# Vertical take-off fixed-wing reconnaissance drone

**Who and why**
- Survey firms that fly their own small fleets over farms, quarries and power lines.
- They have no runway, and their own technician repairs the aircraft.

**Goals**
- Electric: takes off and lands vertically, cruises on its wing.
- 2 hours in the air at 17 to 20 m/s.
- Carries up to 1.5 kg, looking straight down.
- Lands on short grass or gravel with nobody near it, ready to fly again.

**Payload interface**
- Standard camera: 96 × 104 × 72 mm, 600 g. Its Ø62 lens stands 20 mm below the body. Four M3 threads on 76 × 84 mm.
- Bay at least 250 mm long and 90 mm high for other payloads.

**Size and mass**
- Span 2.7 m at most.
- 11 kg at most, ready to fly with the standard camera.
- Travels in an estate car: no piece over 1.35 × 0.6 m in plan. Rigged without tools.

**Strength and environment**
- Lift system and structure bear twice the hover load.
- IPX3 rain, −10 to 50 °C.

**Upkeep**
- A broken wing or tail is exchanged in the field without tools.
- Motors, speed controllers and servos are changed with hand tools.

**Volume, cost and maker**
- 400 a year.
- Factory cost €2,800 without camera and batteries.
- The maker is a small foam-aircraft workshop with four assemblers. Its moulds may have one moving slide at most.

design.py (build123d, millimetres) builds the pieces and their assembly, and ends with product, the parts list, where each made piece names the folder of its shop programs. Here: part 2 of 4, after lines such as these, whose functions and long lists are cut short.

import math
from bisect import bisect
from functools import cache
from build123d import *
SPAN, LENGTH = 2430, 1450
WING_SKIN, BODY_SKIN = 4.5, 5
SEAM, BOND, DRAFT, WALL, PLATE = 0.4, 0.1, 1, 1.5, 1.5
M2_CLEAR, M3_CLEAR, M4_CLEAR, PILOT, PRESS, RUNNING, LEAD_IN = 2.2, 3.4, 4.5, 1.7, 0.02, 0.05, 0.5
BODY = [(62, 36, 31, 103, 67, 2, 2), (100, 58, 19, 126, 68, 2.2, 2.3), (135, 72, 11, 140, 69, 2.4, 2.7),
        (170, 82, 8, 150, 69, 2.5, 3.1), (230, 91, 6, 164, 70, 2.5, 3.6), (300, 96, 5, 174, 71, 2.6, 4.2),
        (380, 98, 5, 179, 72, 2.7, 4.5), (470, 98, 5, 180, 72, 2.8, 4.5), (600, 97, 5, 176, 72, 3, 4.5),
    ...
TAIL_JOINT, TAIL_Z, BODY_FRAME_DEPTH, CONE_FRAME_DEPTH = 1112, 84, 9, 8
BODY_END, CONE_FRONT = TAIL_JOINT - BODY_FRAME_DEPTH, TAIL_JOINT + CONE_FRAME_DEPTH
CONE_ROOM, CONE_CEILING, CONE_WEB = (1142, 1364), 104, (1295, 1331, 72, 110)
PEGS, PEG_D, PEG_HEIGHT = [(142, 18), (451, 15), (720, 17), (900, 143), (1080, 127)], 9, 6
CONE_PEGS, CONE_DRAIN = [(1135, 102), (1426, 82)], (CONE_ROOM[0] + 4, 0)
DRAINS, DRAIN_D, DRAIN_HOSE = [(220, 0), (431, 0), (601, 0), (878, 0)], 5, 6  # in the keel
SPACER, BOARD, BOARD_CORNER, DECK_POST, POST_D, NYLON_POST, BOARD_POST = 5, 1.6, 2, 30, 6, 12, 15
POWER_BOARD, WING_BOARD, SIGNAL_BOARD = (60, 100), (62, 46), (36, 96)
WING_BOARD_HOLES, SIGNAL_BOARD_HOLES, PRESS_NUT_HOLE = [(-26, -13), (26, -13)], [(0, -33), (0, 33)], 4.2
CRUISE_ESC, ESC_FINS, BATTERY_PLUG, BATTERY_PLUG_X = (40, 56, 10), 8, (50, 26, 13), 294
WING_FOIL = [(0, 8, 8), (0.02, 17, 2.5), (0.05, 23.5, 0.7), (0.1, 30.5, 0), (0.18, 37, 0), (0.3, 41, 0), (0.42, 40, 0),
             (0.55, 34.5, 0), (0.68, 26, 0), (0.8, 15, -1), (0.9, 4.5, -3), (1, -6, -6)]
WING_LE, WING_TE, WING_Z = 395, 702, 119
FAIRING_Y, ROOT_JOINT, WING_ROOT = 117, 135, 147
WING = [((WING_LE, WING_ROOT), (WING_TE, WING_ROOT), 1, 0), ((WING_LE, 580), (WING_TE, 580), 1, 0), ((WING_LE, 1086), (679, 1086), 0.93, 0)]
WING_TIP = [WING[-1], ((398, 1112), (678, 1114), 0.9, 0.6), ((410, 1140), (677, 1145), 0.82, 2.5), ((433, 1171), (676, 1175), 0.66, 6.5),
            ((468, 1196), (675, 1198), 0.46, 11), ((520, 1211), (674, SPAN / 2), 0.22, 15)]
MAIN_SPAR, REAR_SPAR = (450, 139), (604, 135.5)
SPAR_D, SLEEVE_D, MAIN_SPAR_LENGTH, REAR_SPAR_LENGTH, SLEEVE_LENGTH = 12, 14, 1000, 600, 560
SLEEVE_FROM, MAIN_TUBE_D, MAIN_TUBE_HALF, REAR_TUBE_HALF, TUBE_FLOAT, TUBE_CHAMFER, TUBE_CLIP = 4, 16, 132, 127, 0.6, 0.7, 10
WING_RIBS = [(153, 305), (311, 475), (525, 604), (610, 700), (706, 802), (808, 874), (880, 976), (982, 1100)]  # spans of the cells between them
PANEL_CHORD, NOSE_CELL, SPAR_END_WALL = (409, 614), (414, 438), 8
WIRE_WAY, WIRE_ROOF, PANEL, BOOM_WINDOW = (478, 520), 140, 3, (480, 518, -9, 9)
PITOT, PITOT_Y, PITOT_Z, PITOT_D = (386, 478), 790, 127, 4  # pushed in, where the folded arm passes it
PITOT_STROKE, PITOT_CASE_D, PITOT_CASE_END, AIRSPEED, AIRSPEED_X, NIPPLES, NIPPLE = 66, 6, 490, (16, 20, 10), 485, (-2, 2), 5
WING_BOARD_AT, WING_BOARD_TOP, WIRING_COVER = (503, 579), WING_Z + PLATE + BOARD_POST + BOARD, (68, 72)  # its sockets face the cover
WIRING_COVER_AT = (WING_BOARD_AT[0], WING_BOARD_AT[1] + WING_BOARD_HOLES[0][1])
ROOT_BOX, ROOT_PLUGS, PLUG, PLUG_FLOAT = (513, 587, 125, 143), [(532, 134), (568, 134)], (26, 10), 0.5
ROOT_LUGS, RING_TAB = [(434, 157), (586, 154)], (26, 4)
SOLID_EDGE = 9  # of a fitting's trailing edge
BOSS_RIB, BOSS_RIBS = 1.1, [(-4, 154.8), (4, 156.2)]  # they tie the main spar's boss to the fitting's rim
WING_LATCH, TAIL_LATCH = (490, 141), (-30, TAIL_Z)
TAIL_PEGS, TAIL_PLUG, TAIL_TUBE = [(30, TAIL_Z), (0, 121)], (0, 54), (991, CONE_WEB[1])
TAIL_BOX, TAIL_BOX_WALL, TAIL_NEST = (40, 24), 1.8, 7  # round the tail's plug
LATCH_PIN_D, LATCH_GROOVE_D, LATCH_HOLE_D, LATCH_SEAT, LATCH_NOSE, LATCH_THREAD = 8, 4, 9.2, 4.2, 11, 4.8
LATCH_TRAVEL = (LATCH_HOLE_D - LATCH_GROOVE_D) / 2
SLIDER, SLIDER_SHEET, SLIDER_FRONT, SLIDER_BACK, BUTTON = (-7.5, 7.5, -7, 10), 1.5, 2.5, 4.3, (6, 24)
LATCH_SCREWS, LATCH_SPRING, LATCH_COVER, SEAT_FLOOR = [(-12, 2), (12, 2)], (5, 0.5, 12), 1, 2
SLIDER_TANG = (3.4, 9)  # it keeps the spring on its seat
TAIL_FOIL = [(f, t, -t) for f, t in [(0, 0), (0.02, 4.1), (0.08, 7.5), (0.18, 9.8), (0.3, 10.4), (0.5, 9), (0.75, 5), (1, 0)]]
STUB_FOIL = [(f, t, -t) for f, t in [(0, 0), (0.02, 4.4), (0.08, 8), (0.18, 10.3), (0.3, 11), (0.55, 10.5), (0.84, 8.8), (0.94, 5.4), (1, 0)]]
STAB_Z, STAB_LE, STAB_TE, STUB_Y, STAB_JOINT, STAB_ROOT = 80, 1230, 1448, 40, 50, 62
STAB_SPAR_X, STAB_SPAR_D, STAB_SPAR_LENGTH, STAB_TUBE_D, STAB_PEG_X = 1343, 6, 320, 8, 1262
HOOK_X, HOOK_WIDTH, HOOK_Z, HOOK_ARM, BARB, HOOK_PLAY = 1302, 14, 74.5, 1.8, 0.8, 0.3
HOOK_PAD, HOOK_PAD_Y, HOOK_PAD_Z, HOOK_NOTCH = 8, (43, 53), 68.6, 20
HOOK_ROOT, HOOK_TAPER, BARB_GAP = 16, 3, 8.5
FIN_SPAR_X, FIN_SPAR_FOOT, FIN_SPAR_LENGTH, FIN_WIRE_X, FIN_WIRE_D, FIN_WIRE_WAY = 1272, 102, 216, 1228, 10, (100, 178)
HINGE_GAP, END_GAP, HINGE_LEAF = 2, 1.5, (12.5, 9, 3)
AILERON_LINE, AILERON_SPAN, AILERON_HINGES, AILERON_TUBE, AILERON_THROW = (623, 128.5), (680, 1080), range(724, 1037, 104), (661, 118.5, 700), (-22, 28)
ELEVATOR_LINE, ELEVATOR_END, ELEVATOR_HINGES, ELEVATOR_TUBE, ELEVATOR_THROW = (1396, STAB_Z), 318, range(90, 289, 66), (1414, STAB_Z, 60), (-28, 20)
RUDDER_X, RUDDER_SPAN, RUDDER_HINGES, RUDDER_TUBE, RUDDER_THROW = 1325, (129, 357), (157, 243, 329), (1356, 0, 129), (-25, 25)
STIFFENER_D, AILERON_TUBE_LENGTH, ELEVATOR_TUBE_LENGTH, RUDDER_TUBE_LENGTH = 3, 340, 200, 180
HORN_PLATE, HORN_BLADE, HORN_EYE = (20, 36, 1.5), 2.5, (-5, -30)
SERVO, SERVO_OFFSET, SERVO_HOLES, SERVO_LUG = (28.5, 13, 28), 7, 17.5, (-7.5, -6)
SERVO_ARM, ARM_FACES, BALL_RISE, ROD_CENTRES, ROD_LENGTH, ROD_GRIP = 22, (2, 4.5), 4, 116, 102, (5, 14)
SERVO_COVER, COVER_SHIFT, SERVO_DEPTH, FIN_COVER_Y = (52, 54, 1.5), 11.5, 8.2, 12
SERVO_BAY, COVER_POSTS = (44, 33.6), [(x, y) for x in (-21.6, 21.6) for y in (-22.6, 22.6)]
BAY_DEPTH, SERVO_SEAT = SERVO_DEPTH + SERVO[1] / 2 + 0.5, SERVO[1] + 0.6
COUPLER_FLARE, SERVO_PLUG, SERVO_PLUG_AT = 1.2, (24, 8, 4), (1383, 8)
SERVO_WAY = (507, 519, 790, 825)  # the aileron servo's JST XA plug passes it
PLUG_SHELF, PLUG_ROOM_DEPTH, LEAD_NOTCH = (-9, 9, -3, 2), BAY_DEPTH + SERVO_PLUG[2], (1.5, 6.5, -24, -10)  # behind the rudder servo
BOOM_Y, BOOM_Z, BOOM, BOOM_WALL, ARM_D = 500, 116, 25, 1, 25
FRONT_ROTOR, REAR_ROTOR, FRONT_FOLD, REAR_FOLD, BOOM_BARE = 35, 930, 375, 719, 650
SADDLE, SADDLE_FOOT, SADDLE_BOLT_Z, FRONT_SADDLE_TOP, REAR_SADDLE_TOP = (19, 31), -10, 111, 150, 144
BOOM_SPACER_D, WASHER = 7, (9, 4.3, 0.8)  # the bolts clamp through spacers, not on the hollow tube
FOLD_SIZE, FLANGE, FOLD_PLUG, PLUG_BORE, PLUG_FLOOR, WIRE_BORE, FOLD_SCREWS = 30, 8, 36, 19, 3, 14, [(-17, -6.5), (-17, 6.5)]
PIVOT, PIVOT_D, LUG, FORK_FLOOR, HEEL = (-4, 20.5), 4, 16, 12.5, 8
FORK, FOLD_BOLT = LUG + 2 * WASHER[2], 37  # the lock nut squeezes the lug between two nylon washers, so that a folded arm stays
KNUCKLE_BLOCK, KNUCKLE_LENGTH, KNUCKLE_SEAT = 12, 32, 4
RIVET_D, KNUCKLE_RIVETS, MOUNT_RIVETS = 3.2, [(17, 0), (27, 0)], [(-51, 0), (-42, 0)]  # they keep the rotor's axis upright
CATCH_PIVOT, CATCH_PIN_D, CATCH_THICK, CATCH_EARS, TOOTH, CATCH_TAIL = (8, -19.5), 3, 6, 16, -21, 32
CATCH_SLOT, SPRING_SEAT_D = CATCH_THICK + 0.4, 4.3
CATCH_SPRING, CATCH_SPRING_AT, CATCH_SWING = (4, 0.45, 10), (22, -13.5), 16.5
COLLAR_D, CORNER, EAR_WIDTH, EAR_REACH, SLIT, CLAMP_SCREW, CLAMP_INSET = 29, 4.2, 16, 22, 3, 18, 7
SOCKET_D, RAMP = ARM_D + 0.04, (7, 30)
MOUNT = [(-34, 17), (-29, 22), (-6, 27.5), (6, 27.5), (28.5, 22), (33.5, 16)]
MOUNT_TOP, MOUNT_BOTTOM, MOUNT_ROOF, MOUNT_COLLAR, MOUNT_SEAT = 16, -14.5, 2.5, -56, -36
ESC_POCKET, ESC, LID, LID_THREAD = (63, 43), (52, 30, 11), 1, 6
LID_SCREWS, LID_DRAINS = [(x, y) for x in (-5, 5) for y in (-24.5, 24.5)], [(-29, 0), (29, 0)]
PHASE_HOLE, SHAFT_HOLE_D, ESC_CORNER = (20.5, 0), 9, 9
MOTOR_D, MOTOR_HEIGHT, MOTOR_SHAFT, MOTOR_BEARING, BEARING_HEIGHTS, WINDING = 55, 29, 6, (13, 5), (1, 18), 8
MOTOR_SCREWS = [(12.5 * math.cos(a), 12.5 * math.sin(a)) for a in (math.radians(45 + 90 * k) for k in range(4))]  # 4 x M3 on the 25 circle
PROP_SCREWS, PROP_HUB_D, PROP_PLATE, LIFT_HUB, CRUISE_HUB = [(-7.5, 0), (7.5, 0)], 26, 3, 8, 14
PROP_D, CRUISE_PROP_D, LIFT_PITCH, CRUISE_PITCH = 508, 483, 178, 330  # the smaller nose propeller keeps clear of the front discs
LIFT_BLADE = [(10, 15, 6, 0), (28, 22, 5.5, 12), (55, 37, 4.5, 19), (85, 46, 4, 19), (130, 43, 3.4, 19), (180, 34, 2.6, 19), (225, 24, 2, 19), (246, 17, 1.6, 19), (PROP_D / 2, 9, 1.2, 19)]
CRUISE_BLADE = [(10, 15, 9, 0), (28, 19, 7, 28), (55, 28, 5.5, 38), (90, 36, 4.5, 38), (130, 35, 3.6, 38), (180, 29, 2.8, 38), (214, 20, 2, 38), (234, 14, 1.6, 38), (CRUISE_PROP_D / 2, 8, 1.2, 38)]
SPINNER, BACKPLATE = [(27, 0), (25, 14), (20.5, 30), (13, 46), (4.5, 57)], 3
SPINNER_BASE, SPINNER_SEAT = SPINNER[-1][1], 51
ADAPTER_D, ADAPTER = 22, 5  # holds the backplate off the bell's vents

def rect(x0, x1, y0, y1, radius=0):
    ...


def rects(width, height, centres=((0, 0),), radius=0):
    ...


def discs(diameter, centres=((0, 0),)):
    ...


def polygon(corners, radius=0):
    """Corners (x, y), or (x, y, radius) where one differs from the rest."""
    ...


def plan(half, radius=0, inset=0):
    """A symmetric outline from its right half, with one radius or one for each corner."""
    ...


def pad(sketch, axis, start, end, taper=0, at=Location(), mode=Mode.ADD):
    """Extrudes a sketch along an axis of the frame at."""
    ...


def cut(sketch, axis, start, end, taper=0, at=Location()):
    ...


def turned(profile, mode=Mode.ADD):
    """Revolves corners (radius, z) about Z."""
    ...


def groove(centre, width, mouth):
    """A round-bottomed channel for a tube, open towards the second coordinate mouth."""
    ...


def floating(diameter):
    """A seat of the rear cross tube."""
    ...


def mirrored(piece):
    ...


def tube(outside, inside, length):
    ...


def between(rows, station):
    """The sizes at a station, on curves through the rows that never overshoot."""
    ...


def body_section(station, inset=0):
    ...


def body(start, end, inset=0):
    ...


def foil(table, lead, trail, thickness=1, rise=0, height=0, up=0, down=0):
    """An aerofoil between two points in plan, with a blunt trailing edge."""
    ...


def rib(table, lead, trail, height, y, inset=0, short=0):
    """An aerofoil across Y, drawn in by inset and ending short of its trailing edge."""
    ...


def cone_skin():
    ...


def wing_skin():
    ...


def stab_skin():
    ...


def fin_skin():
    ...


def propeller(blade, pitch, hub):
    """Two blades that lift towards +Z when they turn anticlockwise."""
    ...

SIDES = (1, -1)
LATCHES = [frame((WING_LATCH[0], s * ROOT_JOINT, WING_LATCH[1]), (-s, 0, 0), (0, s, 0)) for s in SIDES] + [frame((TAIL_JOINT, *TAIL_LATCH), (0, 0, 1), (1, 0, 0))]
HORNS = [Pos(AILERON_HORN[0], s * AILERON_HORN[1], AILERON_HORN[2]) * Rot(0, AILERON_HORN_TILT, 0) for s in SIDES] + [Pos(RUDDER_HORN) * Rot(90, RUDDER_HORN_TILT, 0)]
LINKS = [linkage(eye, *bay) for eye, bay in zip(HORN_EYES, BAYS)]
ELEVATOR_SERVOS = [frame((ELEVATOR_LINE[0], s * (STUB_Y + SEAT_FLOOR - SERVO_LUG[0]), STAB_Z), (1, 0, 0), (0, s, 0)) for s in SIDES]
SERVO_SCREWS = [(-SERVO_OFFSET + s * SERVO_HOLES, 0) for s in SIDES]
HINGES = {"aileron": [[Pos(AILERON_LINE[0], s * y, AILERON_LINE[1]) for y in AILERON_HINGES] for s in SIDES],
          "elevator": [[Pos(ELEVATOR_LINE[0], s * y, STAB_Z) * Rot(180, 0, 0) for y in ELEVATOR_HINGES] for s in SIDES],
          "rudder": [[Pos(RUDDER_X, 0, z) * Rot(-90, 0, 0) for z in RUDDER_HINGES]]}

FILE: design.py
# ---- Flying surfaces
def hinge_pockets(places):
    reach, bar, thick = HINGE_LEAF
    for at in places:
        cut(plan([(-reach, bar / 2), (2 - reach + 2 * BOND, bar / 2), (2 - reach + 2 * BOND, 2), (reach - 2 - 2 * BOND, 2), (reach - 2 - 2 * BOND, bar / 2), (reach, bar / 2)], inset=-BOND),
            "Z", -thick / 2, 25, at=at)


def horn_pocket(at):
    cut(rects(HORN_PLATE[0] + 1.2, HORN_PLATE[1] + 0.4, radius=2), "Z", 0, 8, at=at)
    cut(rect(-9.2, 7.2, -HORN_BLADE / 2 - 0.3, HORN_BLADE / 2 + 0.3), "Z", 1, -30, at=at)


def servo_bay(at):
    cut(rects(SERVO_COVER[0] + 1.2, SERVO_COVER[1] + 0.4, radius=5), "Z", -5, SERVO_COVER[2], at=at)
    cut(rects(*SERVO_BAY, radius=3), "Z", 0, BAY_DEPTH, at=at)
    cut(discs(POST_D + BOND, COVER_POSTS), "Z", 0, SERVO_COVER[2] + NYLON_POST, at=at)


def inner_panel_outline(more=0):
    return rect(PANEL_CHORD[0] - more, PANEL_CHORD[1] + more, WING_ROOT - more, WING_RIBS[1][1] + 6 + more, 3)


def outer_panel_outline(more=0):
    servo = LINKS[0]["cover"].position
    with BuildSketch() as sketch:
        add(rect(PANEL_CHORD[0] - more, PANEL_CHORD[1] + more, WING_RIBS[2][0] - 6 - more, WING_RIBS[-1][1] + 6 + more, 3))
        add(rects(SERVO_COVER[0] + 5.6 - 2 * more, SERVO_COVER[1] + 10 - 2 * more, [(servo.X + 2.2, servo.Y)], 4), mode=Mode.SUBTRACT)
        if not more:
            add(rects(WIRING_COVER[0] + 1, WIRING_COVER[1] + 1, [WIRING_COVER_AT], 4), mode=Mode.SUBTRACT)
    return sketch.sketch


def wing_cells():
    """The pockets between the ribs; the seats of servo, sensor and junction board stay solid."""
    servo, posts = LINKS[0]["cover"].position, [(WING_BOARD_AT[0] + x, WING_BOARD_AT[1] + y) for x, y in WING_BOARD_HOLES]
    with BuildPart() as cells:
        with BuildSketch(Plane.XY.offset(WING_Z)):
            for start, end in WING_RIBS:
                add(rect(*NOSE_CELL, start, end, 3))
                add(rect(servo.X + 37 if start < servo.Y < end else MAIN_SPAR[0] + 12, REAR_SPAR[0] - (11 if start < REAR_SPAR_LENGTH else 0), start, end, 3))
                if start < servo.Y < end:
                    add(rect(MAIN_SPAR[0] + 12, servo.X - 29, start, end, 3))
            add(rect(NOSE_CELL[0], REAR_SPAR[0], MAIN_SPAR_LENGTH + SPAR_END_WALL, WING_RIBS[-1][1], 3))  # the spar's web ends with the spar
            add(rects(16, 14, posts, 4), mode=Mode.SUBTRACT)
            add(rects(*AIRSPEED[:2], [(AIRSPEED_X, servo.Y)]), mode=Mode.SUBTRACT)
        extrude(amount=50)
        add(Solid.make_loft([foil(WING_FOIL, *row, WING_Z - WING_SKIN) for row in WING + WING_TIP[1:2]], ruled=True), mode=Mode.INTERSECT)
    return cells.part


@cache
def make_right_wing():
    under, line, servo = WING_Z - 20, AILERON_LINE[0], LINKS[0]["cover"].position
    with BuildPart() as wing:
        add(wing_skin())
        cut(rect(line - HINGE_GAP, WING_TE + 5, AILERON_SPAN[0] - END_GAP, AILERON_SPAN[1] + END_GAP), "Z", under, 170)
        hinge_pockets(HINGES["aileron"][0])
        # The boom lies half sunk in the underside, and comes out through the trailing edge
        cut(polygon([(WING_LE - 5, under), (WING_TE + 5, under), (WING_TE + 5, 170), (BOOM_BARE, 170), (BOOM_BARE, BOOM_Z + BOOM / 2 + BOND), (WING_LE - 5, BOOM_Z + BOOM / 2 + BOND)]),
            "Y", BOOM_Y - BOOM / 2 - 0.3, BOOM_Y + BOOM / 2 + 0.3)
        cut(rects(SADDLE[0] + 2 * BOND, SADDLE[1] + 2 * BOND, [(MAIN_SPAR[0], BOOM_Y), (REAR_SPAR[0], BOOM_Y)]), "Z", under, 170)
        # Spar channels, wire way and bays, all open from below
        cut(groove(MAIN_SPAR, SLEEVE_D + BOND, under), "Y", ROOT_JOINT, SLEEVE_FROM + SLEEVE_LENGTH + 1)
        cut(groove(MAIN_SPAR, SPAR_D + BOND, under), "Y", ROOT_JOINT, MAIN_SPAR_LENGTH + 2)
        cut(groove(REAR_SPAR, SPAR_D + BOND, under), "Y", ROOT_JOINT, REAR_SPAR_LENGTH + 2)
        cut(rect(*WIRE_WAY, ROOT_JOINT, WING_BOARD_AT[1]), "Z", under, WIRE_ROOF)
        cut(rect(*WIRE_WAY, WING_BOARD_AT[1], 802, 3), "Z", under, WIRE_ROOF - 5)
        cut(rect(*SERVO_WAY), "Z", under, WING_Z + BAY_DEPTH)
        cut(rect(ROOT_BOX[0], ROOT_BOX[1], ROOT_JOINT, WING_RIBS[0][0] + 5), "Z", under, ROOT_BOX[3])
        cut(rects(WING_BOARD[0] + 10, WING_BOARD[1], [WING_BOARD_AT], 3), "Z", under, WING_BOARD_TOP)
        # The pitot's groove, and the way of its hoses to the sensor, whose seat opens into the servo bay
        cut(groove((PITOT_Y, PITOT_Z), PITOT_CASE_D + BOND, under), "X", WING_LE - 5, WIRE_WAY[0])
        front = AIRSPEED_X - AIRSPEED[0] / 2 - 1
        cut(rect(front, PITOT_CASE_END, PITOT_Y, servo.Y) + rect(front, servo.X, servo.Y - 11, servo.Y + 11), "Z", under, WING_Z + BAY_DEPTH)
        cut(discs(POST_D + BOND, WING_BOARD_HOLES), "Z", under, WING_BOARD_TOP + BOARD_POST, at=Pos(*WING_BOARD_AT))
        add(wing_cells(), mode=Mode.SUBTRACT)
        cut(inner_panel_outline(0.2), "Z", under, WING_Z + PANEL)
        cut(outer_panel_outline(0.2), "Z", under, WING_Z + PANEL)
        servo_bay(LINKS[0]["cover"])
    return wing.part


def make_left_wing():
    return mirrored(make_right_wing())


def make_inner_panel():
    with BuildPart() as panel:
        pad(inner_panel_outline(), "Z", 0, PANEL)
    return panel.part


def make_outer_panel():
    with BuildPart() as panel:
        pad(outer_panel_outline(), "Z", 0, PANEL)
    return panel.part


def make_wiring_cover():
    with BuildPart() as cover:
        pad(rects(*WIRING_COVER, radius=4), "Z", 0, PLATE)
        cut(discs(M3_CLEAR, [(x, 0) for x, _ in WING_BOARD_HOLES]), "Z", 0, PLATE)
    return cover.part


@cache
def make_right_aileron():
    (x, z), (tube_x, tube_z, tube_from) = AILERON_LINE, AILERON_TUBE
    nose = x + HINGE_GAP
    with BuildPart() as aileron:
        add(wing_skin())
        pad(polygon([(nose + 2, z + 16), (nose, z + 4), (nose, z - 3), (nose + 9, z - 23), (WING_TE + 5, z - 23), (WING_TE + 5, z + 16)]), "Y", *AILERON_SPAN, mode=Mode.INTERSECT)
        hinge_pockets(HINGES["aileron"][0])
        horn_pocket(HORNS[0])
        cut(groove((tube_x, tube_z), STIFFENER_D + BOND, z - 23), "Y", tube_from - 1, tube_from + AILERON_TUBE_LENGTH + 1)
    return aileron.part


def make_left_aileron():
    return mirrored(make_right_aileron())


def ring_tabs(more=0):
    """The cone frame laps over the foam at both sides."""
    inside = between(BODY, TAIL_JOINT)[1] - 2
    return rects(10 + 2 * more, RING_TAB[0] + 2 * more, [(s * (inside + 5), TAIL_Z) for s in SIDES])


@cache
def cone_blank():
    servo = ELEVATOR_LINE[0] - SERVO_OFFSET
    with BuildPart() as hollow:  # a web carries the far end of the tail tube
        add(body(*CONE_ROOM, BODY_SKIN).split(Plane.XY.offset(CONE_CEILING), Keep.BOTTOM))
        cut(rect(*CONE_WEB, 3), "Y", -STAB_JOINT, STAB_JOINT)
    with BuildPart() as cone:
        add(cone_skin())
        split(bisect_by=Plane.XZ, keep=Keep.BOTTOM)
        add(fin_skin(), mode=Mode.SUBTRACT)
        add(hollow.part, mode=Mode.SUBTRACT)
        cut(ring_tabs(BOND), "X", TAIL_JOINT, CONE_FRONT + RING_TAB[1] + BOND)
        cut(discs(SPAR_D + BOND, [(0, TAIL_Z)]), "X", TAIL_JOINT, TAIL_TUBE[1] + 1)
        cut(rects(PLUG[0] + 6, PLUG[1] + 6, [TAIL_PLUG], 3), "X", TAIL_JOINT, CONE_ROOM[0] + 6)
        cut(discs(STAB_SPAR_D + BOND, [(FIN_SPAR_X, 0)]), "Z", 90, 120)
        cut(discs(FIN_WIRE_D, [(FIN_WIRE_X, 0)]), "Z", 90, 120)
        cut(discs(DRAIN_D, [CONE_DRAIN]), "Z", 0, TAIL_PLUG[1])  # rain from the rudder servo's slot leaves here, below the plug
        cut(discs(STAB_TUBE_D + BOND, [(STAB_SPAR_X, STAB_Z)]), "Y", -1, STAB_JOINT)
        cut(rects(2 * SERVO_HOLES + 7, SERVO_SEAT, [(servo, STAB_Z)], 2), "Y", -1, STAB_JOINT)
        cut(rect(CONE_ROOM[1] - 4, servo, STAB_Z - SERVO_SEAT / 2, STAB_Z + SERVO_SEAT / 2), "Y", -1, 13)
        cut(rects(HOOK_WIDTH + 4, 10, [(HOOK_X, HOOK_Z + 3)], 2), "Y", STUB_Y - 7, STAB_JOINT)
    return cone.part


@cache
def make_right_cone():
    with BuildPart() as cone:
        add(cone_blank())
        pad(discs(PEG_D, CONE_PEGS), "Y", 0, -PEG_HEIGHT, 5)
    return cone.part


@cache
def make_left_cone():
    with BuildPart() as cone:
        add(mirrored(cone_blank()))
        cut(discs(PEG_D + 2 * BOND, CONE_PEGS), "Y", 0, -PEG_HEIGHT - 1, 5)
    return cone.part


@cache
def make_fin():
    with BuildPart() as fin:
        add(fin_skin())
        cut(rect(RUDDER_X - HINGE_GAP, LENGTH, RUDDER_SPAN[0] - END_GAP, RUDDER_SPAN[1] + END_GAP), "Y", -20, 20)
        hinge_pockets(HINGES["rudder"][0])
        servo_bay(LINKS[2]["cover"])
        # The servo's plug lies on a shelf behind it, above the rain that passes the arm's slot
        cut(rects(*SERVO_BAY, radius=3) + rect(*LEAD_NOTCH, 2) - rect(*PLUG_SHELF, 2), "Z", SERVO_DEPTH + 3, PLUG_ROOM_DEPTH, at=LINKS[2]["cover"])
        cut(discs(STAB_SPAR_D + BOND, [(FIN_SPAR_X, 0)]), "Z", FIN_SPAR_FOOT, FIN_SPAR_FOOT + FIN_SPAR_LENGTH)
        cut(discs(FIN_WIRE_D, [(FIN_WIRE_X, 0)]), "Z", *FIN_WIRE_WAY, DRAFT)
    return fin.part


@cache
def make_rudder():
    (low, high), (tube_x, tube_y, tube_from) = RUDDER_SPAN, RUDDER_TUBE
    with BuildPart() as rudder:
        add(fin_skin())
        pad(polygon([(RUDDER_X + HINGE_GAP, low), (1369, low), (1409, low + 40), (1409, high), (RUDDER_X + HINGE_GAP, high)]), "Y", -20, 20, mode=Mode.INTERSECT)
        hinge_pockets(HINGES["rudder"][0])
        horn_pocket(HORNS[2])
        cut(discs(STIFFENER_D + BOND, [(tube_x, tube_y)]), "Z", tube_from, tube_from + RUDDER_TUBE_LENGTH)
    return rudder.part


@cache
def make_right_tailplane():
    with BuildPart() as plane:
        add(stab_skin())
        cut(rect(ELEVATOR_LINE[0] - HINGE_GAP, LENGTH + 5, STAB_JOINT, ELEVATOR_END + END_GAP), "Z", STAB_Z - 20, STAB_Z + 20)
        hinge_pockets(HINGES["elevator"][0])
        cut(groove((STAB_SPAR_X, STAB_Z), STAB_SPAR_D + BOND, STAB_Z - 20), "Y", STAB_JOINT, STAB_SPAR_LENGTH + 2)
        cut(rect(ELEVATOR_LINE[0] - 8, LENGTH, STAB_JOINT, STAB_ROOT + 1), "Z", STAB_Z - 20, STAB_Z + 20)
    return plane.part


def make_left_tailplane():
    return mirrored(make_right_tailplane())


@cache
def make_right_elevator():
    tube_x, tube_z, tube_from = ELEVATOR_TUBE
    with BuildPart() as elevator:
        add(stab_skin())
        pad(rect(ELEVATOR_LINE[0] + HINGE_GAP, LENGTH + 5, STAB_JOINT, ELEVATOR_END), "Z", STAB_Z - 20, STAB_Z + 20, mode=Mode.INTERSECT)
        hinge_pockets(HINGES["elevator"][0])
        cut(groove((tube_x, tube_z), STIFFENER_D + BOND, STAB_Z - 20), "Y", STAB_JOINT, tube_from + ELEVATOR_TUBE_LENGTH + 1)
    return elevator.part


def make_left_elevator():
    return mirrored(make_right_elevator())


# ---- Joint fittings
def drafted(first, second, mode=Mode.ADD):
    add(Solid.make_loft([first, second], ruled=True), mode=mode)


def latch_guide(at, depth):
    """The slider's track, its cover's bosses and the spring's seat, on a floor so deep behind the joint."""
    floor, (left, right, low, high) = WALL - depth, SLIDER
    seat = low - LATCH_SPRING[2]
    pad(polygon([(-9.3, high + 2), (-9.3, low - 4), (-4.6, low - 4), (-4.6, seat - 1.8), (4.6, seat - 1.8), (4.6, low - 4), (9.3, low - 4), (9.3, high + 2)]), "Z", floor - 0.5, -SLIDER_FRONT, DRAFT, at)
    pad(rect(-4.6, 4.6, seat - 2.5, seat + 2), "Z", floor - 0.5, -1, DRAFT, at)  # the seat carries the whole end coil
    pad(discs(6.6, LATCH_SCREWS), "Z", floor - 0.5, -SLIDER_FRONT, DRAFT, at)
    cut(rect(left - 0.2, right + 0.2, low - LATCH_TRAVEL, high + 0.3), "Z", -SLIDER_BACK, 1, at=at)
    cut(rect(-BUTTON[0] / 2 - 0.4, BUTTON[0] / 2 + 0.4, 0, BUTTON[1]), "Z", 1, -SLIDER_BACK, DRAFT, at)
    cut(polygon([(-6.3, high - 0.5), (-6.3, low - 1.5), (-2.9, low - 1.5), (-2.9, seat - 0.1), (2.9, seat - 0.1), (2.9, low - 1.5), (6.3, low - 1.5), (6.3, high - 0.5)]), "Z", -1, floor, DRAFT, at)
    cut(discs(PILOT + 0.1, LATCH_SCREWS), "Z", -SLIDER_FRONT, -SLIDER_FRONT - 7.5, 0.5, at)


def latch_boss(at, depth):
    """The latch pin's seat, hollow from behind for its screw's head."""
    pad(discs(11.5), "Z", depth - 1, LATCH_SEAT, DRAFT, at)
    cut(discs(7), "Z", depth, LATCH_SEAT + SEAT_FLOOR, DRAFT, at)
    cut(discs(3.2), "Z", LATCH_SEAT, depth, at=at)


def wing_rib(y, inset=0, short=0):
    return rib(WING_FOIL, WING_LE, WING_TE, WING_Z, y, inset, short)


@cache
def make_right_body_fitting():
    floor, front, back = FAIRING_Y + WALL, ROOT_BOX[0] - PLUG_FLOAT, ROOT_BOX[1] + PLUG_FLOAT
    with BuildPart() as fitting:
        drafted(wing_rib(FAIRING_Y), wing_rib(ROOT_JOINT, -0.3))
        for x, top in ROOT_LUGS:
            pad(rect(x - 4, x + 4, top - 10, top, 1.5), "Y", ROOT_JOINT, ROOT_JOINT - 2.5, DRAFT)
        drafted(wing_rib(floor, WALL, SOLID_EDGE), wing_rib(ROOT_JOINT, WALL - 0.3, SOLID_EDGE - 0.5), Mode.SUBTRACT)
        pad(discs(MAIN_TUBE_D + 4.5, [MAIN_SPAR]) + floating(SLEEVE_D + 4.5), "Y", floor - 0.5, ROOT_JOINT - 1, DRAFT)
        for x, top in BOSS_RIBS:
            pad(rect(MAIN_SPAR[0] + x - BOSS_RIB / 2, MAIN_SPAR[0] + x + BOSS_RIB / 2, WING_Z + WALL / 2, top), "Y", floor - 0.5, ROOT_JOINT - 3, 0.5)
        pad(rect(front - 2, back + 2, ROOT_BOX[2] - 2, ROOT_BOX[3] + 2, 4), "Y", floor - 0.5, ROOT_JOINT - 1, DRAFT)
        cut(rect(front, back, *ROOT_BOX[2:], 2), "Y", ROOT_JOINT, floor, DRAFT)
        latch_guide(LATCHES[0], ROOT_JOINT - FAIRING_Y)
        cut(discs(3.6, LATCH_SCREWS), "Z", FAIRING_Y - ROOT_JOINT, -SLIDER_FRONT - 9, DRAFT, LATCHES[0])
        cut(discs(MAIN_TUBE_D + 0.4, [MAIN_SPAR]) + floating(SLEEVE_D + 0.4), "Y", ROOT_JOINT, FAIRING_Y, 0.5)
        cut(rects(PLUG[0] + 2 * PLUG_FLOAT, PLUG[1] + 2 * PLUG_FLOAT, ROOT_PLUGS, 1), "Y", FAIRING_Y, floor)  # the sockets float in a bed of silicone
    return fitting.part


def make_left_body_fitting():
    return mirrored(make_right_body_fitting())


@cache
def make_right_wing_fitting():
    floor, nested = WING_ROOT - WALL, ROOT_JOINT - 8
    with BuildPart() as fitting:
        drafted(wing_rib(WING_ROOT), wing_rib(ROOT_JOINT, -0.3))
        drafted(wing_rib(floor, WALL, SOLID_EDGE), wing_rib(ROOT_JOINT, WALL - 0.3, SOLID_EDGE - 0.5), Mode.SUBTRACT)
        pad(discs(SLEEVE_D + 4.5, [MAIN_SPAR, REAR_SPAR]), "Y", floor + 0.5, ROOT_JOINT + 1, DRAFT)
        pad(rect(*ROOT_BOX, 2.5), "Y", floor + 0.5, nested, DRAFT)  # nests in the body fitting's box and carries the torsion
        cut(rect(ROOT_BOX[0] + 1.8, ROOT_BOX[1] - 1.8, ROOT_BOX[2] + 1.8, ROOT_BOX[3] - 1.8, 1), "Y", nested, floor, DRAFT)
        latch_boss(LATCHES[0], WING_ROOT - ROOT_JOINT)
        cut(discs(SLEEVE_D + 0.3, [MAIN_SPAR]) + discs(SPAR_D + 0.3, [REAR_SPAR]), "Y", ROOT_JOINT, WING_ROOT, 0.5)
        cut(rects(PLUG[0] + 0.2, PLUG[1] + 0.2, ROOT_PLUGS, 1), "Y", floor, WING_ROOT)
    return fitting.part


def make_left_wing_fitting():
    return mirrored(make_right_wing_fitting())


def joint_ring(station, inset):
    return Pos(station - TAIL_JOINT, 0, 0) * body_section(TAIL_JOINT, inset)


def tail_box(more=0, play=0):
    """Its flanks carry the tail's torsion; up and down the tube alone locates the tail."""
    return rects(TAIL_BOX[0] + 2 * more, TAIL_BOX[1] + 2 * (more + play), [TAIL_PLUG], 3 + more)


def make_body_frame():
    floor = BODY_END + WALL
    with BuildPart() as ring:
        drafted(joint_ring(BODY_END, -0.8), joint_ring(TAIL_JOINT, -1))
        drafted(joint_ring(floor, WALL - 0.8), joint_ring(TAIL_JOINT, WALL - 1), Mode.SUBTRACT)
        pad(discs(SLEEVE_D + 5.5, [(0, TAIL_Z)]), "X", floor - 0.5, TAIL_JOINT - 1, DRAFT)
        pad(discs(9.5, TAIL_PEGS), "X", floor - 0.5, TAIL_JOINT - 1, DRAFT)
        pad(tail_box(TAIL_BOX_WALL, PLUG_FLOAT), "X", floor - 0.5, TAIL_JOINT - 1, DRAFT)
        cut(tail_box(play=PLUG_FLOAT), "X", TAIL_JOINT, floor, DRAFT)
        latch_guide(LATCHES[2], BODY_FRAME_DEPTH)
        cut(discs(SLEEVE_D + 0.3, [(0, TAIL_Z)]), "X", TAIL_JOINT, BODY_END, 0.5)
        cut(discs(4.2, TAIL_PEGS), "X", TAIL_JOINT, BODY_END, DRAFT)
        cut(discs(LATCH_HOLE_D, [TAIL_LATCH]), "X", BODY_END, floor)
        cut(rects(PLUG[0] + 2 * PLUG_FLOAT, PLUG[1] + 2 * PLUG_FLOAT, [TAIL_PLUG], 1), "X", BODY_END, floor)  # the socket floats in a bed of silicone
    return ring.part

def make_cone_frame():
    floor = CONE_FRONT - WALL
    with BuildPart() as ring:
        drafted(joint_ring(CONE_FRONT, 0.3), joint_ring(CONE_FRONT + RING_TAB[1], 0.45))
        pad(ring_tabs(), "X", CONE_FRONT, CONE_FRONT + RING_TAB[1], DRAFT, mode=Mode.INTERSECT)
        drafted(joint_ring(CONE_FRONT, 0.3), joint_ring(TAIL_JOINT, -1))
        drafted(joint_ring(floor, WALL), joint_ring(TAIL_JOINT, WALL - 1), Mode.SUBTRACT)
        pad(discs(SPAR_D + 4.5, [(0, TAIL_Z)]), "X", floor + 0.5, TAIL_JOINT + 0.5, DRAFT)
        pad(discs(4.1, TAIL_PEGS) + tail_box(), "X", floor + 0.5, TAIL_JOINT - TAIL_NEST, DRAFT)
        chamfer(ring.edges().group_by(Axis.X)[0], 0.6)
        cut(tail_box(-TAIL_BOX_WALL), "X", TAIL_JOINT - TAIL_NEST, floor, DRAFT)
        latch_boss(LATCHES[2], CONE_FRAME_DEPTH)
        cut(discs(SPAR_D + 0.25, [(0, TAIL_Z)]), "X", TAIL_JOINT, CONE_FRONT, 0.5)
        cut(rects(PLUG[0] + 0.2, PLUG[1] + 0.2, [TAIL_PLUG], 1), "X", floor, CONE_FRONT)
    return ring.part


def stub_rib(y, inset=0, short=0):
    return rib(STUB_FOIL, STAB_LE - 3, STAB_TE, STAB_Z, y, inset, short)


def hook_notch(width):
    return rect(HOOK_X - width / 2, HOOK_X + width / 2, STAB_Z - 20, HOOK_Z - 0.2)


@cache
def make_right_stub_fitting():
    floor, servo = STUB_Y + SEAT_FLOOR, ELEVATOR_SERVOS[0]
    with BuildPart() as fitting:
        drafted(stub_rib(STUB_Y), stub_rib(STAB_JOINT, -0.2))
        drafted(stub_rib(floor, 1.6, 5), stub_rib(STAB_JOINT, 1.4, 4.7), Mode.SUBTRACT)
        pad(discs(STAB_TUBE_D + 4, [(STAB_SPAR_X, STAB_Z)]), "Y", floor - 0.5, STAB_JOINT - 1, DRAFT)
        pad(discs(8, [(STAB_PEG_X, STAB_Z)]), "Y", floor - 0.5, STAB_JOINT - 1, DRAFT)
        pad(discs(5, SERVO_SCREWS), "Z", SERVO_LUG[0] - 1, SERVO_LUG[0] - 5, DRAFT, servo)
        cut(discs(STAB_TUBE_D + 0.3, [(STAB_SPAR_X, STAB_Z)]), "Y", STAB_JOINT, STUB_Y, 0.5)
        cut(discs(4, [(STAB_PEG_X, STAB_Z)]), "Y", STAB_JOINT, STUB_Y, DRAFT)
        cut(discs(PILOT + 0.1, SERVO_SCREWS), "Z", SERVO_LUG[0], SERVO_LUG[0] - 5, 0.5, servo)
        cut(rects(SERVO[0] + 0.4, SERVO[1] + 0.4, [(-SERVO_OFFSET, 0)], 0.5), "Z", SERVO_LUG[0] - SEAT_FLOOR, SERVO_LUG[0], at=servo)
        cut(rect(HOOK_X - HOOK_WIDTH / 2 - 0.5, HOOK_X + HOOK_WIDTH / 2 + 0.5, HOOK_Z, HOOK_Z + HOOK_ARM + 2), "Y", STUB_Y, floor)
        cut(hook_notch(2 * HOOK_PAD), "Y", STAB_JOINT, floor, 5)
    return fitting.part


def make_left_stub_fitting():
    return mirrored(make_right_stub_fitting())


def tail_rib(y, inset=0, short=0):
    return rib(TAIL_FOIL, STAB_LE, STAB_TE, STAB_Z, y, inset, short)


def hook_half(y):
    return HOOK_ROOT / 2 - (STAB_ROOT - WALL - y) * math.tan(math.radians(HOOK_TAPER))


@cache
def make_right_tailplane_fitting():
    floor, end, barb = STAB_ROOT - WALL, ELEVATOR_LINE[0] - 8, STUB_Y - HOOK_PLAY
    hook, button, (near, far) = (HOOK_X - HOOK_ROOT / 2, HOOK_X + HOOK_ROOT / 2), (HOOK_X - HOOK_PAD / 2, HOOK_X + HOOK_PAD / 2), HOOK_PAD_Y
    with BuildPart() as fitting:
        drafted(tail_rib(STAB_ROOT), tail_rib(STAB_JOINT, -0.7))
        drafted(tail_rib(floor, 1.6, 62.3), tail_rib(STAB_JOINT, 1, 62), Mode.SUBTRACT)
        cut(polygon([(end, STAB_JOINT - 1), (LENGTH + 5, STAB_JOINT - 1), (LENGTH + 5, STAB_ROOT + 1), (end - 0.3, STAB_ROOT + 1)]), "Z", STAB_Z - 20, STAB_Z + 20)
        pad(discs(STAB_SPAR_D + 4, [(STAB_SPAR_X, STAB_Z)]), "Y", floor + 0.5, STAB_JOINT + 1, DRAFT)
        pad(discs(4.1, [(STAB_PEG_X, STAB_Z)]), "Y", floor + 0.5, STAB_JOINT - 6, DRAFT)
        cut(discs(STAB_SPAR_D + 0.3, [(STAB_SPAR_X, STAB_Z)]), "Y", STAB_JOINT, STAB_ROOT, 0.5)
        # The snap hook has a barb at each side, and between them a pad that stands just proud of the underside for a finger
        cut(hook_notch(HOOK_NOTCH), "Y", STAB_ROOT, STAB_JOINT - 1, DRAFT)
        pad(polygon([(STAB_ROOT, HOOK_Z + 0.3), (barb, HOOK_Z + BOND), (barb, HOOK_Z + BOND - BARB), (barb - 0.8, HOOK_Z + BOND - BARB), (barb - 3.5, HOOK_Z + 0.7),
                     (barb - 3.5, HOOK_Z + HOOK_ARM), (STAB_ROOT, HOOK_Z + HOOK_ARM + 0.6)]), "X", *hook)
        cut(polygon([(STAB_ROOT, HOOK_Z + 0.3), (barb, HOOK_Z + BOND), (barb, HOOK_Z - 2), (STAB_ROOT, HOOK_Z - 2)]), "X", *hook)
        cut(rect(barb - 4, barb, HOOK_Z - 2, HOOK_Z + BOND), "X", HOOK_X - BARB_GAP / 2, HOOK_X + BARB_GAP / 2)
        pad(polygon([(near, HOOK_Z + 1), (near, HOOK_PAD_Z + 0.1), (far, HOOK_PAD_Z), (far, HOOK_PAD_Z + WALL), (near + 2, HOOK_PAD_Z + WALL + 0.3), (near + 2, HOOK_Z + 1)]), "X", *button)
        for s, flank, edge in zip(SIDES, hook, button):  # draft on the flanks of hook and pad
            cut(polygon([(flank, floor), (HOOK_X - s * hook_half(barb - 4), barb - 4), (flank - s, barb - 4)]), "Z", HOOK_Z - 2, HOOK_Z + HOOK_ARM + 1)
            cut(polygon([(edge, near + 1), (edge + s * 0.15, far + 1), (edge - s, far + 1)]), "Z", HOOK_PAD_Z - 1, HOOK_Z - 2)
    return fitting.part


def make_left_tailplane_fitting():
    return mirrored(make_right_tailplane_fitting())


def arm_outline(more=0):
    return polygon([(-3.5 - more, -3.6 - more, 2.6), (SERVO_ARM + 2.5 + more, -2.3 - more, 1.6), (SERVO_ARM + 2.5 + more, 2.3 + more, 1.6), (-3.5 - more, 3.6 + more, 2.6)])


def make_elevator_coupler():
    """The elevator's root: the servo's arm lies in its recess. Z runs along the hinge line."""
    depth = STAB_ROOT - STAB_JOINT - 0.5
    with BuildPart() as coupler:
        pad(polygon([(-7, -7.2, 5.5), (28, -4.6), (STAB_TE - ELEVATOR_LINE[0], -1.7, 1), (STAB_TE - ELEVATOR_LINE[0], 1.7, 1), (28, 4.6), (-7, 7.2, 5.5)]), "Z", 0, depth, DRAFT)
        cut(arm_outline(0.12), "Z", 0, depth - WALL, DRAFT)
        chamfer(coupler.faces().sort_by(Axis.Z)[0].inner_wires()[0].edges(), COUPLER_FLARE)
        cut(polygon([(27, -2.7), (41, -1.2), (41, 1.2), (27, 2.7)]), "Z", 0, depth - WALL, DRAFT)
        cut(discs(STIFFENER_D + BOND, [(ELEVATOR_TUBE[0] - ELEVATOR_LINE[0], 0)]), "Z", 0, depth)
    return coupler.part


# ---- Push latch: the cone-nosed pin shoves the slider aside until it springs into the groove
def latch_pin_profile():
    """Corners (radius, z) from the nose to the seat."""
    full, neck = LATCH_PIN_D / 2, LATCH_GROOVE_D / 2
    return [(1.2, -LATCH_NOSE), (full, -SLIDER_BACK - 1), (full, -SLIDER_BACK), (neck, -SLIDER_BACK), (neck, -SLIDER_FRONT), (full, -SLIDER_FRONT), (full, LATCH_SEAT)]


def make_latch_pin():
    with BuildPart() as pin:
        turned([(0, -LATCH_NOSE), *latch_pin_profile(), (1.5, LATCH_SEAT), (1.5, LATCH_SEAT - LATCH_THREAD), (1.25, LATCH_SEAT - LATCH_THREAD),
                (1.25, LATCH_SEAT - LATCH_THREAD - 1), (0, LATCH_SEAT - LATCH_THREAD - 1.5)])
    return pin.part


def make_latch_slider():
    with BuildPart() as slider:
        pad(rect(*SLIDER, 1), "Z", 0, SLIDER_SHEET)
        pad(rect(-BUTTON[0] / 2, BUTTON[0] / 2, 0, BUTTON[1], 2), "Z", 0, SLIDER_SHEET)
        pad(rect(-SLIDER_TANG[0] / 2, SLIDER_TANG[0] / 2, SLIDER[2] - SLIDER_TANG[1], 0, 1), "Z", 0, SLIDER_SHEET)
        cut(discs(LATCH_HOLE_D, [(0, LATCH_TRAVEL)]), "Z", 0, SLIDER_SHEET)
    return slider.part


def make_latch_cover():
    with BuildPart() as cover:
        pad(rect(-16, 16, -6.6, 8, 2), "Z", 0, LATCH_COVER)
        cut(discs(LATCH_HOLE_D), "Z", 0, LATCH_COVER)
        cut(discs(2.5, LATCH_SCREWS), "Z", 0, LATCH_COVER)
    return cover.part


def make_latch_spring():
    outer, wire, length = LATCH_SPRING
    return tube(outer, outer - 2 * wire, length)


# ---- Servos and linkages
def servo_cover_moulding():
    width, length, thick = SERVO_COVER
    with BuildPart() as cover:
        pad(rects(width, length, radius=5), "Z", thick, 0, DRAFT)
        pad(rects(4.8, 5.2, [(s * SERVO_HOLES, COVER_SHIFT + SERVO_LUG[0] - 2.54) for s in SIDES]), "Z", thick, SERVO_DEPTH + 3.5, 0.6)
        cut(rect(-17, 17, COVER_SHIFT + ARM_FACES[0] - 1, COVER_SHIFT + ARM_FACES[1] + 1, 2), "Z", 0, thick)
        cut(discs(M3_CLEAR, COVER_POSTS), "Z", 0, thick)
    return cover.part


def make_servo_cover():
    with BuildPart() as cover:
        add(servo_cover_moulding())
        cut(discs(PILOT, [(s * SERVO_HOLES, SERVO_DEPTH) for s in SIDES]), "Y", -COVER_SHIFT, COVER_SHIFT)
    return cover.part


def horn_moulding():
    """The backing plate and, through the foam, the blade."""
    (x, z), half = HORN_EYE, HORN_BLADE / 2
    with BuildPart() as horn:
        pad(polygon([(-9, 0), (7, 0), (x + 4, z - 4, 3), (x - 3.4, z - 4, 3)]), "Y", -HORN_BLADE, HORN_BLADE)
        pad(polygon([(-half - 0.3, 0), (half + 0.3, 0), (half - 0.3, 2 * z), (0.3 - half, 2 * z)]), "X", -20, 20, mode=Mode.INTERSECT)
        pad(rects(*HORN_PLATE[:2], radius=2), "Z", 0, HORN_PLATE[2], DRAFT)
    return horn.part


def make_horn():
    with BuildPart() as horn:
        add(horn_moulding())
        cut(discs(M2_CLEAR, [HORN_EYE]), "Y", -HORN_BLADE, HORN_BLADE)
    return horn.part


def make_pushrod():
    with BuildPart() as rod:
        pad(discs(2), "X", 0, ROD_LENGTH)
    return rod.part


def make_servo():
    length, width, height = SERVO
    with BuildPart() as case:
        pad(rects(length, width, [(-SERVO_OFFSET, 0)], 1), "Z", -height, -2.5)
        pad(rect(-11, 6, -5.5, 5.5, 5), "Z", -2.5, 0)
        pad(rects(2 * SERVO_HOLES + 6, width - 1, [(-SERVO_OFFSET, 0)], 1), "Z", *SERVO_LUG)
        cut(discs(2.4, SERVO_SCREWS), "Z", *SERVO_LUG)
        cut(discs(5.06), "Z", -8, 0)
    return case.part


def make_servo_arm():
    with BuildPart() as arm:
        pad(discs(5), "Z", -7.95, ARM_FACES[0])
        pad(arm_outline(), "Z", *ARM_FACES)
        cut(discs(2.2, [(SERVO_ARM, 0)]), "Z", *ARM_FACES)
    return arm.part


def make_ball_stud():
    with BuildPart() as stud:
        Sphere(2.4)
        turned([(0, -1), (1.2, -1), (1.2, 1.2 - BALL_RISE), (2.2, 1.2 - BALL_RISE), (2.2, -BALL_RISE), (1, -BALL_RISE), (1, -BALL_RISE - 5.5), (0, -BALL_RISE - 5.5)])
    return stud.part


def make_ball_socket():
    with BuildPart() as socket:
        pad(discs(8), "Z", -1.4, 1.4)
        pad(discs(4.4), "X", 3.2, ROD_GRIP[1])
        Sphere(2.44, mode=Mode.SUBTRACT)
        cut(discs(2), "X", *ROD_GRIP)
    return socket.part


def hinge_leaf(way):
    reach, bar, thick = HINGE_LEAF
    pad(plan([(way * 2.4, 2), (way * (reach - 2), 2), (way * (reach - 2), bar / 2), (way * reach, bar / 2)]), "Z", -thick / 2, thick / 2)


def make_hinge_fork():
    with BuildPart() as leaf:
        pad(rect(-4, 1.5, -1.5, 1.5, 1.45), "Y", -2, 2)
        cut(rect(-2.4, 2, -0.8, 0.8), "Z", -2, 2)
        hinge_leaf(-1)
        pad(discs(1.2), "Y", -1, 1)
    return leaf.part


def make_hinge_eye():
    with BuildPart() as leaf:
        pad(rect(-1.5, 4, -1.5, 1.5, 1.45), "Y", -0.7, 0.7)
        hinge_leaf(1)
        cut(discs(1.28), "Y", -1, 1)
    return leaf.part


# ---- Booms, folds and mounts
def saddle_outline(top):
    half = SADDLE[0] / 2
    return polygon([(-half, SADDLE_FOOT, 5), (half, SADDLE_FOOT, 5), (half, top - BOOM_Z, 7), (-half, top - BOOM_Z, 7)])


def saddle(spar_z, bore, top):
    """Bonded on a spar, astride the boom. Its origin is on the boom's axis."""
    with BuildPart() as piece:
        pad(saddle_outline(top), "Y", -SADDLE[1] / 2, SADDLE[1] / 2)
        cut(rect(-(BOOM + BOND) / 2, (BOOM + BOND) / 2, -BOOM, BOOM / 2), "X", -SADDLE[0], SADDLE[0])
        cut(discs(bore + BOND, [(0, spar_z - BOOM_Z)]), "Y", -SADDLE[1], SADDLE[1])
        cut(discs(M4_CLEAR, [(0, SADDLE_BOLT_Z - BOOM_Z)]), "Y", -SADDLE[1], SADDLE[1])
    return piece.part


def make_front_saddle():
    return saddle(MAIN_SPAR[1], SLEEVE_D, FRONT_SADDLE_TOP)


def make_rear_saddle():
    return saddle(REAR_SPAR[1], SPAR_D, REAR_SADDLE_TOP)


def boom_window(more=0):
    front, back, left, right = BOOM_WINDOW
    return rect(front - more, back + more, left - more, right + more, 6 + more)


def make_boom_grommet():
    with BuildPart() as grommet:
        pad(boom_window(1.5), "Z", -BOOM_WALL - 0.8, 0.8)
        cut(boom_window(2) - boom_window(), "Z", -BOOM_WALL, 0)
        cut(boom_window(-0.8), "Z", -BOOM_WALL - 0.8, 0.8)
    return grommet.part


def make_boom():
    ends = (FRONT_FOLD + FLANGE, REAR_FOLD - FLANGE)
    with BuildPart() as boom:
        pad(rects(BOOM, BOOM, radius=2), "X", *ends)
        cut(rects(BOOM - 2 * BOOM_WALL, BOOM - 2 * BOOM_WALL, radius=1), "X", *ends)
        cut(discs(BOOM_SPACER_D + BOND, [(x, SADDLE_BOLT_Z - BOOM_Z) for x in (MAIN_SPAR[0], REAR_SPAR[0])]), "Y", -BOOM, BOOM)
        cut(discs(M3_CLEAR, [(station, y) for x, y in FOLD_SCREWS for station in (FRONT_FOLD - x, REAR_FOLD + x)]), "Z", -BOOM, BOOM)
        cut(boom_window(), "Z", 0, BOOM)  # the rotor leads go in here
    return boom.part


def plug_outline():
    size = BOOM - 2 * BOOM_WALL - BOND
    return rects(size, size, radius=2)


def make_fold_base():
    half, (ramp, slope) = FOLD_SIZE / 2, RAMP
    with BuildPart() as base:  # its tooth's ramp lifts the catch as the arm swings out
        pad(polygon([(-FLANGE, TOOTH), (-ramp, TOOTH), (0, TOOTH + ramp * math.tan(math.radians(slope))), (0, PIVOT[1]), (-FLANGE, PIVOT[1])]), "Z", -half, half)
        pad(discs(FLANGE, [PIVOT]), "Z", -half, half)
        cut(rect(-FLANGE - 1, 1, FORK_FLOOR, 30), "Z", -FORK / 2, FORK / 2)
        pad(plug_outline(), "X", -FLANGE - FOLD_PLUG, -FLANGE)
        chamfer(base.edges().group_by(Axis.X)[0], LEAD_IN)
        cut(discs(WIRE_BORE), "X", -FLANGE - FOLD_PLUG, 0)
        cut(discs(PLUG_BORE), "X", -FLANGE - FOLD_PLUG, -FLANGE - PLUG_FLOOR)
        cut(discs(PLUG_BORE + 2 * LEAD_IN), "X", -FLANGE - FOLD_PLUG, 1 - FLANGE - FOLD_PLUG, 45)
        cut(discs(PIVOT_D + RUNNING, [PIVOT]), "Z", -half, half)
        cut(discs(3, FOLD_SCREWS), "Z", -half, half)
    return base.part


def collar_outline():
    """A tube clamp seen along the arm, its ears towards the first coordinate."""
    with BuildSketch() as sketch:
        Circle(COLLAR_D / 2)
        add(rect(0, EAR_REACH, -EAR_WIDTH / 2, EAR_WIDTH / 2))
        fillet([v for v in sketch.vertices() if 0 < v.X < EAR_REACH - 1], CORNER)
    return sketch.sketch


def arm_socket(mouth, seat):
    cut(discs(SOCKET_D), "X", mouth, seat)
    cut(discs(SOCKET_D + 2 * LEAD_IN), "X", mouth, mouth + math.copysign(1, seat - mouth), 45)


def lug_outline():
    x, y = PIVOT
    heel = x - (y - FORK_FLOOR)  # lies on the fork's floor and the plugged end of the boom when the arm is folded
    return polygon([(0, 8), (0, y - 4, CORNER), (x - 2, y - 4), (heel, y), (heel, y + HEEL), (heel + 5, y + HEEL, 4), (4, y + 4), (KNUCKLE_BLOCK, EAR_REACH), (KNUCKLE_BLOCK, 8)])


def catch_ear_outline():
    return polygon([(0, -8), (0, CATCH_PIVOT[1] - 4, 4), (KNUCKLE_BLOCK, CATCH_PIVOT[1] - 4), (KNUCKLE_BLOCK, -8)])


def socket_outline():
    return rects(COLLAR_D, COLLAR_D, radius=12)


def make_fold_knuckle():
    half = FOLD_SIZE / 2
    with BuildPart() as knuckle:
        pad(rects(FOLD_SIZE, FOLD_SIZE), "X", 0, KNUCKLE_BLOCK)
        pad(socket_outline(), "X", KNUCKLE_BLOCK, KNUCKLE_LENGTH)
        pad(lug_outline(), "Z", -LUG / 2, LUG / 2)
        pad(catch_ear_outline(), "Z", -CATCH_EARS / 2, CATCH_EARS / 2)
        cut(rect(0, KNUCKLE_BLOCK, -30, -half), "Z", -CATCH_SLOT / 2, CATCH_SLOT / 2)
        arm_socket(KNUCKLE_LENGTH, KNUCKLE_SEAT)
        cut(discs(WIRE_BORE), "X", 0, KNUCKLE_SEAT)
        cut(discs(PIVOT_D + RUNNING, [PIVOT]), "Z", -half, half)
        cut(discs(CATCH_PIN_D - PRESS, [CATCH_PIVOT]), "Z", -half, half)
        cut(discs(SPRING_SEAT_D, [(CATCH_SPRING_AT[0], 0)]), "Y", CATCH_SPRING_AT[1], -20)
        cut(discs(RIVET_D + BOND, KNUCKLE_RIVETS), "Z", -half, half)
    return knuckle.part


def arm_tube(reach):
    """Drilled for the rivets of both ends in one jig. Its origin is on the fold's joint face."""
    with BuildPart() as arm:
        pad(discs(ARM_D) - discs(ARM_D - 2), "X", KNUCKLE_SEAT, reach + MOUNT_SEAT)
        cut(discs(RIVET_D + BOND, KNUCKLE_RIVETS + [(reach + x, y) for x, y in MOUNT_RIVETS]), "Z", -ARM_D, ARM_D)
    return arm.part


def catch_outline():
    """The hook's face leans 5 degrees and wedges the play out; with the arm folded, the shoulder ahead of the pivot rests on the knuckle and keeps the spring seated."""
    (x, y), hook, bar, rest = CATCH_PIVOT, 0.1 - FLANGE, TOOTH - 0.4, -FOLD_SIZE / 2 - 0.4
    return polygon([(hook - 5.4, bar - 6.4, 2), (x + 3, bar - 6.4), (CATCH_TAIL, bar - 4.6, 2), (CATCH_TAIL, bar), (x + 5, bar, 2), (x + 2.5, y + 3.6, 2), (x - 6.5, rest),
                    (x - 6.5, bar - 1.4, 2), (hook, bar - 1.4, 1.7), (hook - 0.4, TOOTH + 2.6), (hook - 1.9, TOOTH + 2.6), (hook - 5.4, bar)])


def make_fold_catch():
    with BuildPart() as catch:
        pad(catch_outline(), "Z", 0, CATCH_THICK)
        cut(discs(CATCH_PIN_D + RUNNING, [CATCH_PIVOT]), "Z", 0, CATCH_THICK)
        cut(discs(SPRING_SEAT_D, [(CATCH_SPRING_AT[0], CATCH_THICK / 2)]), "Y", CATCH_SPRING_AT[1] - CATCH_SPRING[2], CATCH_SPRING_AT[1])
    return catch.part


def make_catch_spring():
    outer, wire, length = CATCH_SPRING
    return tube(outer, outer - 2 * wire, length)


def mount_outline():
    half = [MOUNT[0], *[(*corner, 8) for corner in MOUNT[1:]]]
    return polygon(half + [(x, -y, *radius) for x, y, *radius in half[::-1]])


def make_motor_mount():
    screw = [(MOUNT_COLLAR + CLAMP_INSET, -CLAMP_SCREW)]
    with BuildPart() as mount:
        pad(mount_outline(), "Z", MOUNT_BOTTOM, MOUNT_TOP)
        pad(collar_outline(), "X", MOUNT_COLLAR, MOUNT[0][0], at=Rot(-90, 0, 0))
        cut(rects(*ESC_POCKET, radius=ESC_CORNER), "Z", MOUNT_BOTTOM, MOUNT_TOP - MOUNT_ROOF)
        arm_socket(MOUNT_COLLAR, MOUNT_SEAT)
        cut(discs(WIRE_BORE), "X", MOUNT_SEAT, -25)
        cut(rect(MOUNT_COLLAR - 5, MOUNT_SEAT - 2, -SLIT / 2, SLIT / 2, 1.49), "Z", -30, -5)
        cut(discs(M3_CLEAR, screw), "Y", 0, 20)
        cut(discs(3, screw), "Y", -20, 0)
        cut(discs(RIVET_D + BOND, MOUNT_RIVETS), "Z", 0, MOUNT_TOP)
        cut(discs(M3_CLEAR, MOTOR_SCREWS), "Z", 0, MOUNT_TOP)
        cut(discs(SHAFT_HOLE_D) + discs(WIRE_BORE, [PHASE_HOLE]), "Z", 0, MOUNT_TOP)
        cut(discs(2.5, LID_SCREWS), "Z", MOUNT_BOTTOM, MOUNT_BOTTOM + LID_THREAD)
        cut(discs(2.05, LID_SCREWS), "Z", MOUNT_BOTTOM, MOUNT_BOTTOM + LID_THREAD + 1.5)
    return mount.part


def make_mount_lid():
    with BuildPart() as lid:
        pad(mount_outline(), "Z", 0, LID)
        cut(discs(2.8, LID_SCREWS + LID_DRAINS), "Z", 0, LID)
    return lid.part


def prop_plate_blank():
    with BuildPart() as plate:
        pad(discs(PROP_HUB_D - 1), "Z", 0, PROP_PLATE)
        cut(discs(M3_CLEAR, PROP_SCREWS), "Z", 0, PROP_PLATE)
    return plate.part


def make_prop_plate():
    with BuildPart() as plate:
        add(prop_plate_blank())
        cut(discs(3), "Z", 0, PROP_PLATE)  # M3 for the spinner's screw
    return plate.part


# ---- Bought drive parts
def make_motor_stator():
    """5015 outrunner: base, bearing tube and a stator of 24 slots."""
    with BuildPart() as stator:
        pad(discs(50), "Z", WINDING, 23)
        with PolarLocations(19.5, 24):
            with Locations((0, 0, 15.5)):
                Box(12, 1.4, 16, mode=Mode.SUBTRACT)
        turned([(0, 0), (22, 0), (26, 3), (26, 6), (9, 6), (9, 23), (0, 23)])
        with PolarLocations(23, 4):  # air passes these gaps, and the phase leads leave by one of them
            Box(15, 11, 12, mode=Mode.SUBTRACT)
        cut(discs(MOTOR_BEARING[0] - 2), "Z", 0, 23)
        cut(discs(MOTOR_BEARING[0]), "Z", 0, BEARING_HEIGHTS[0] + MOTOR_BEARING[1])
        cut(discs(MOTOR_BEARING[0]), "Z", BEARING_HEIGHTS[1], 23)
        cut(discs(3, MOTOR_SCREWS), "Z", 0, 6)
    return stator.part


def make_motor_bearing():
    return tube(MOTOR_BEARING[0], MOTOR_SHAFT + 0.04, MOTOR_BEARING[1])


def make_motor_bell():
    """Shaft, vented cap and magnet ring."""
    shaft, rim = MOTOR_SHAFT / 2, MOTOR_D / 2
    with BuildPart() as bell:
        turned([(0, 0.3), (4, 0.3), (4, 0.95), (shaft, 0.95), (shaft, 23.05), (4, 23.05), (4, 23.5), (11, 23.5), (13, 25.5), (25.3, 25.5), (25.3, 7), (rim, 7),
                (rim, 26), (rim - 4, MOTOR_HEIGHT), (shaft, MOTOR_HEIGHT), (shaft, MOTOR_HEIGHT + 5.5), (shaft - 0.5, MOTOR_HEIGHT + 6), (0, MOTOR_HEIGHT + 6)])
        with Locations((0, 0, 27)):
            with PolarLocations(18.5, 6, 30):
                Cylinder(4, 6, mode=Mode.SUBTRACT)
        cut(discs(3, PROP_SCREWS), "Z", 23, MOTOR_HEIGHT)
    return bell.part


@cache
def make_ccw_propeller():
    return propeller(LIFT_BLADE, LIFT_PITCH, LIFT_HUB)


def make_cw_propeller():
    return mirrored(make_ccw_propeller())


def make_cruise_propeller():
    return propeller(CRUISE_BLADE, CRUISE_PITCH, CRUISE_HUB)


def make_spinner():
    with BuildPart() as cone:
        with BuildSketch(Plane.XZ):
            with BuildLine():
                Spline(*SPINNER)
                Polyline(SPINNER[-1], (3.1, SPINNER_BASE), (3.1, SPINNER_SEAT), (1.6, SPINNER_SEAT), (1.6, 46), (11, 46), (18.9, 30), (23.6, 14), (25.2, BACKPLATE), (25.8, BACKPLATE), (25.8, 0), SPINNER[0])
            make_face()
        revolve(axis=Axis.Z)
        cut(rect(-11, 11, -8, BACKPLATE + CRUISE_HUB + 1, 5), "X", -30, 30)
    return cone.part


def make_backplate():
    with BuildPart() as plate:
        pad(discs(51.5), "Z", 0, BACKPLATE)
        pad(discs(ADAPTER_D), "Z", -ADAPTER, 0)
        pad(discs(MOTOR_SHAFT), "Z", BACKPLATE, BACKPLATE + 5)
        chamfer(plate.edges().sort_by(Axis.Z)[-1], LEAD_IN)
        cut(discs(MOTOR_SHAFT + BOND), "Z", -ADAPTER, 6.3 - ADAPTER)
        cut(discs(3.2, PROP_SCREWS), "Z", -ADAPTER, BACKPLATE)
    return plate.part


# ---- Bought electrics and fittings
def case(size, radius=3):
    with BuildPart() as unit:
        pad(rects(*size[:2], radius=radius), "Z", 0, size[2])
        chamfer(unit.edges().group_by(Axis.Z)[-1], min(radius / 2, 1.5))
    return unit.part


def make_cruise_esc():
    width, length, height = CRUISE_ESC
    with BuildPart() as unit:
        add(case(CRUISE_ESC))
        pad(rects(1.2, length - 8, [(4 * k - width / 2, 0) for k in range(1, 8)]), "Z", height, height + ESC_FINS)
    return unit.part


def make_pitot_case():
    with BuildPart() as housing:
        pad(discs(PITOT_CASE_D), "X", WING_LE, PITOT_CASE_END)
        cut(discs(PITOT_D + RUNNING), "X", WING_LE, PITOT[1] + RUNNING)
        pad(discs(2, [(AIRSPEED_X + x, 0) for x in NIPPLES]), "Y", 0, PITOT_CASE_D / 2 + NIPPLE)
    return housing.part
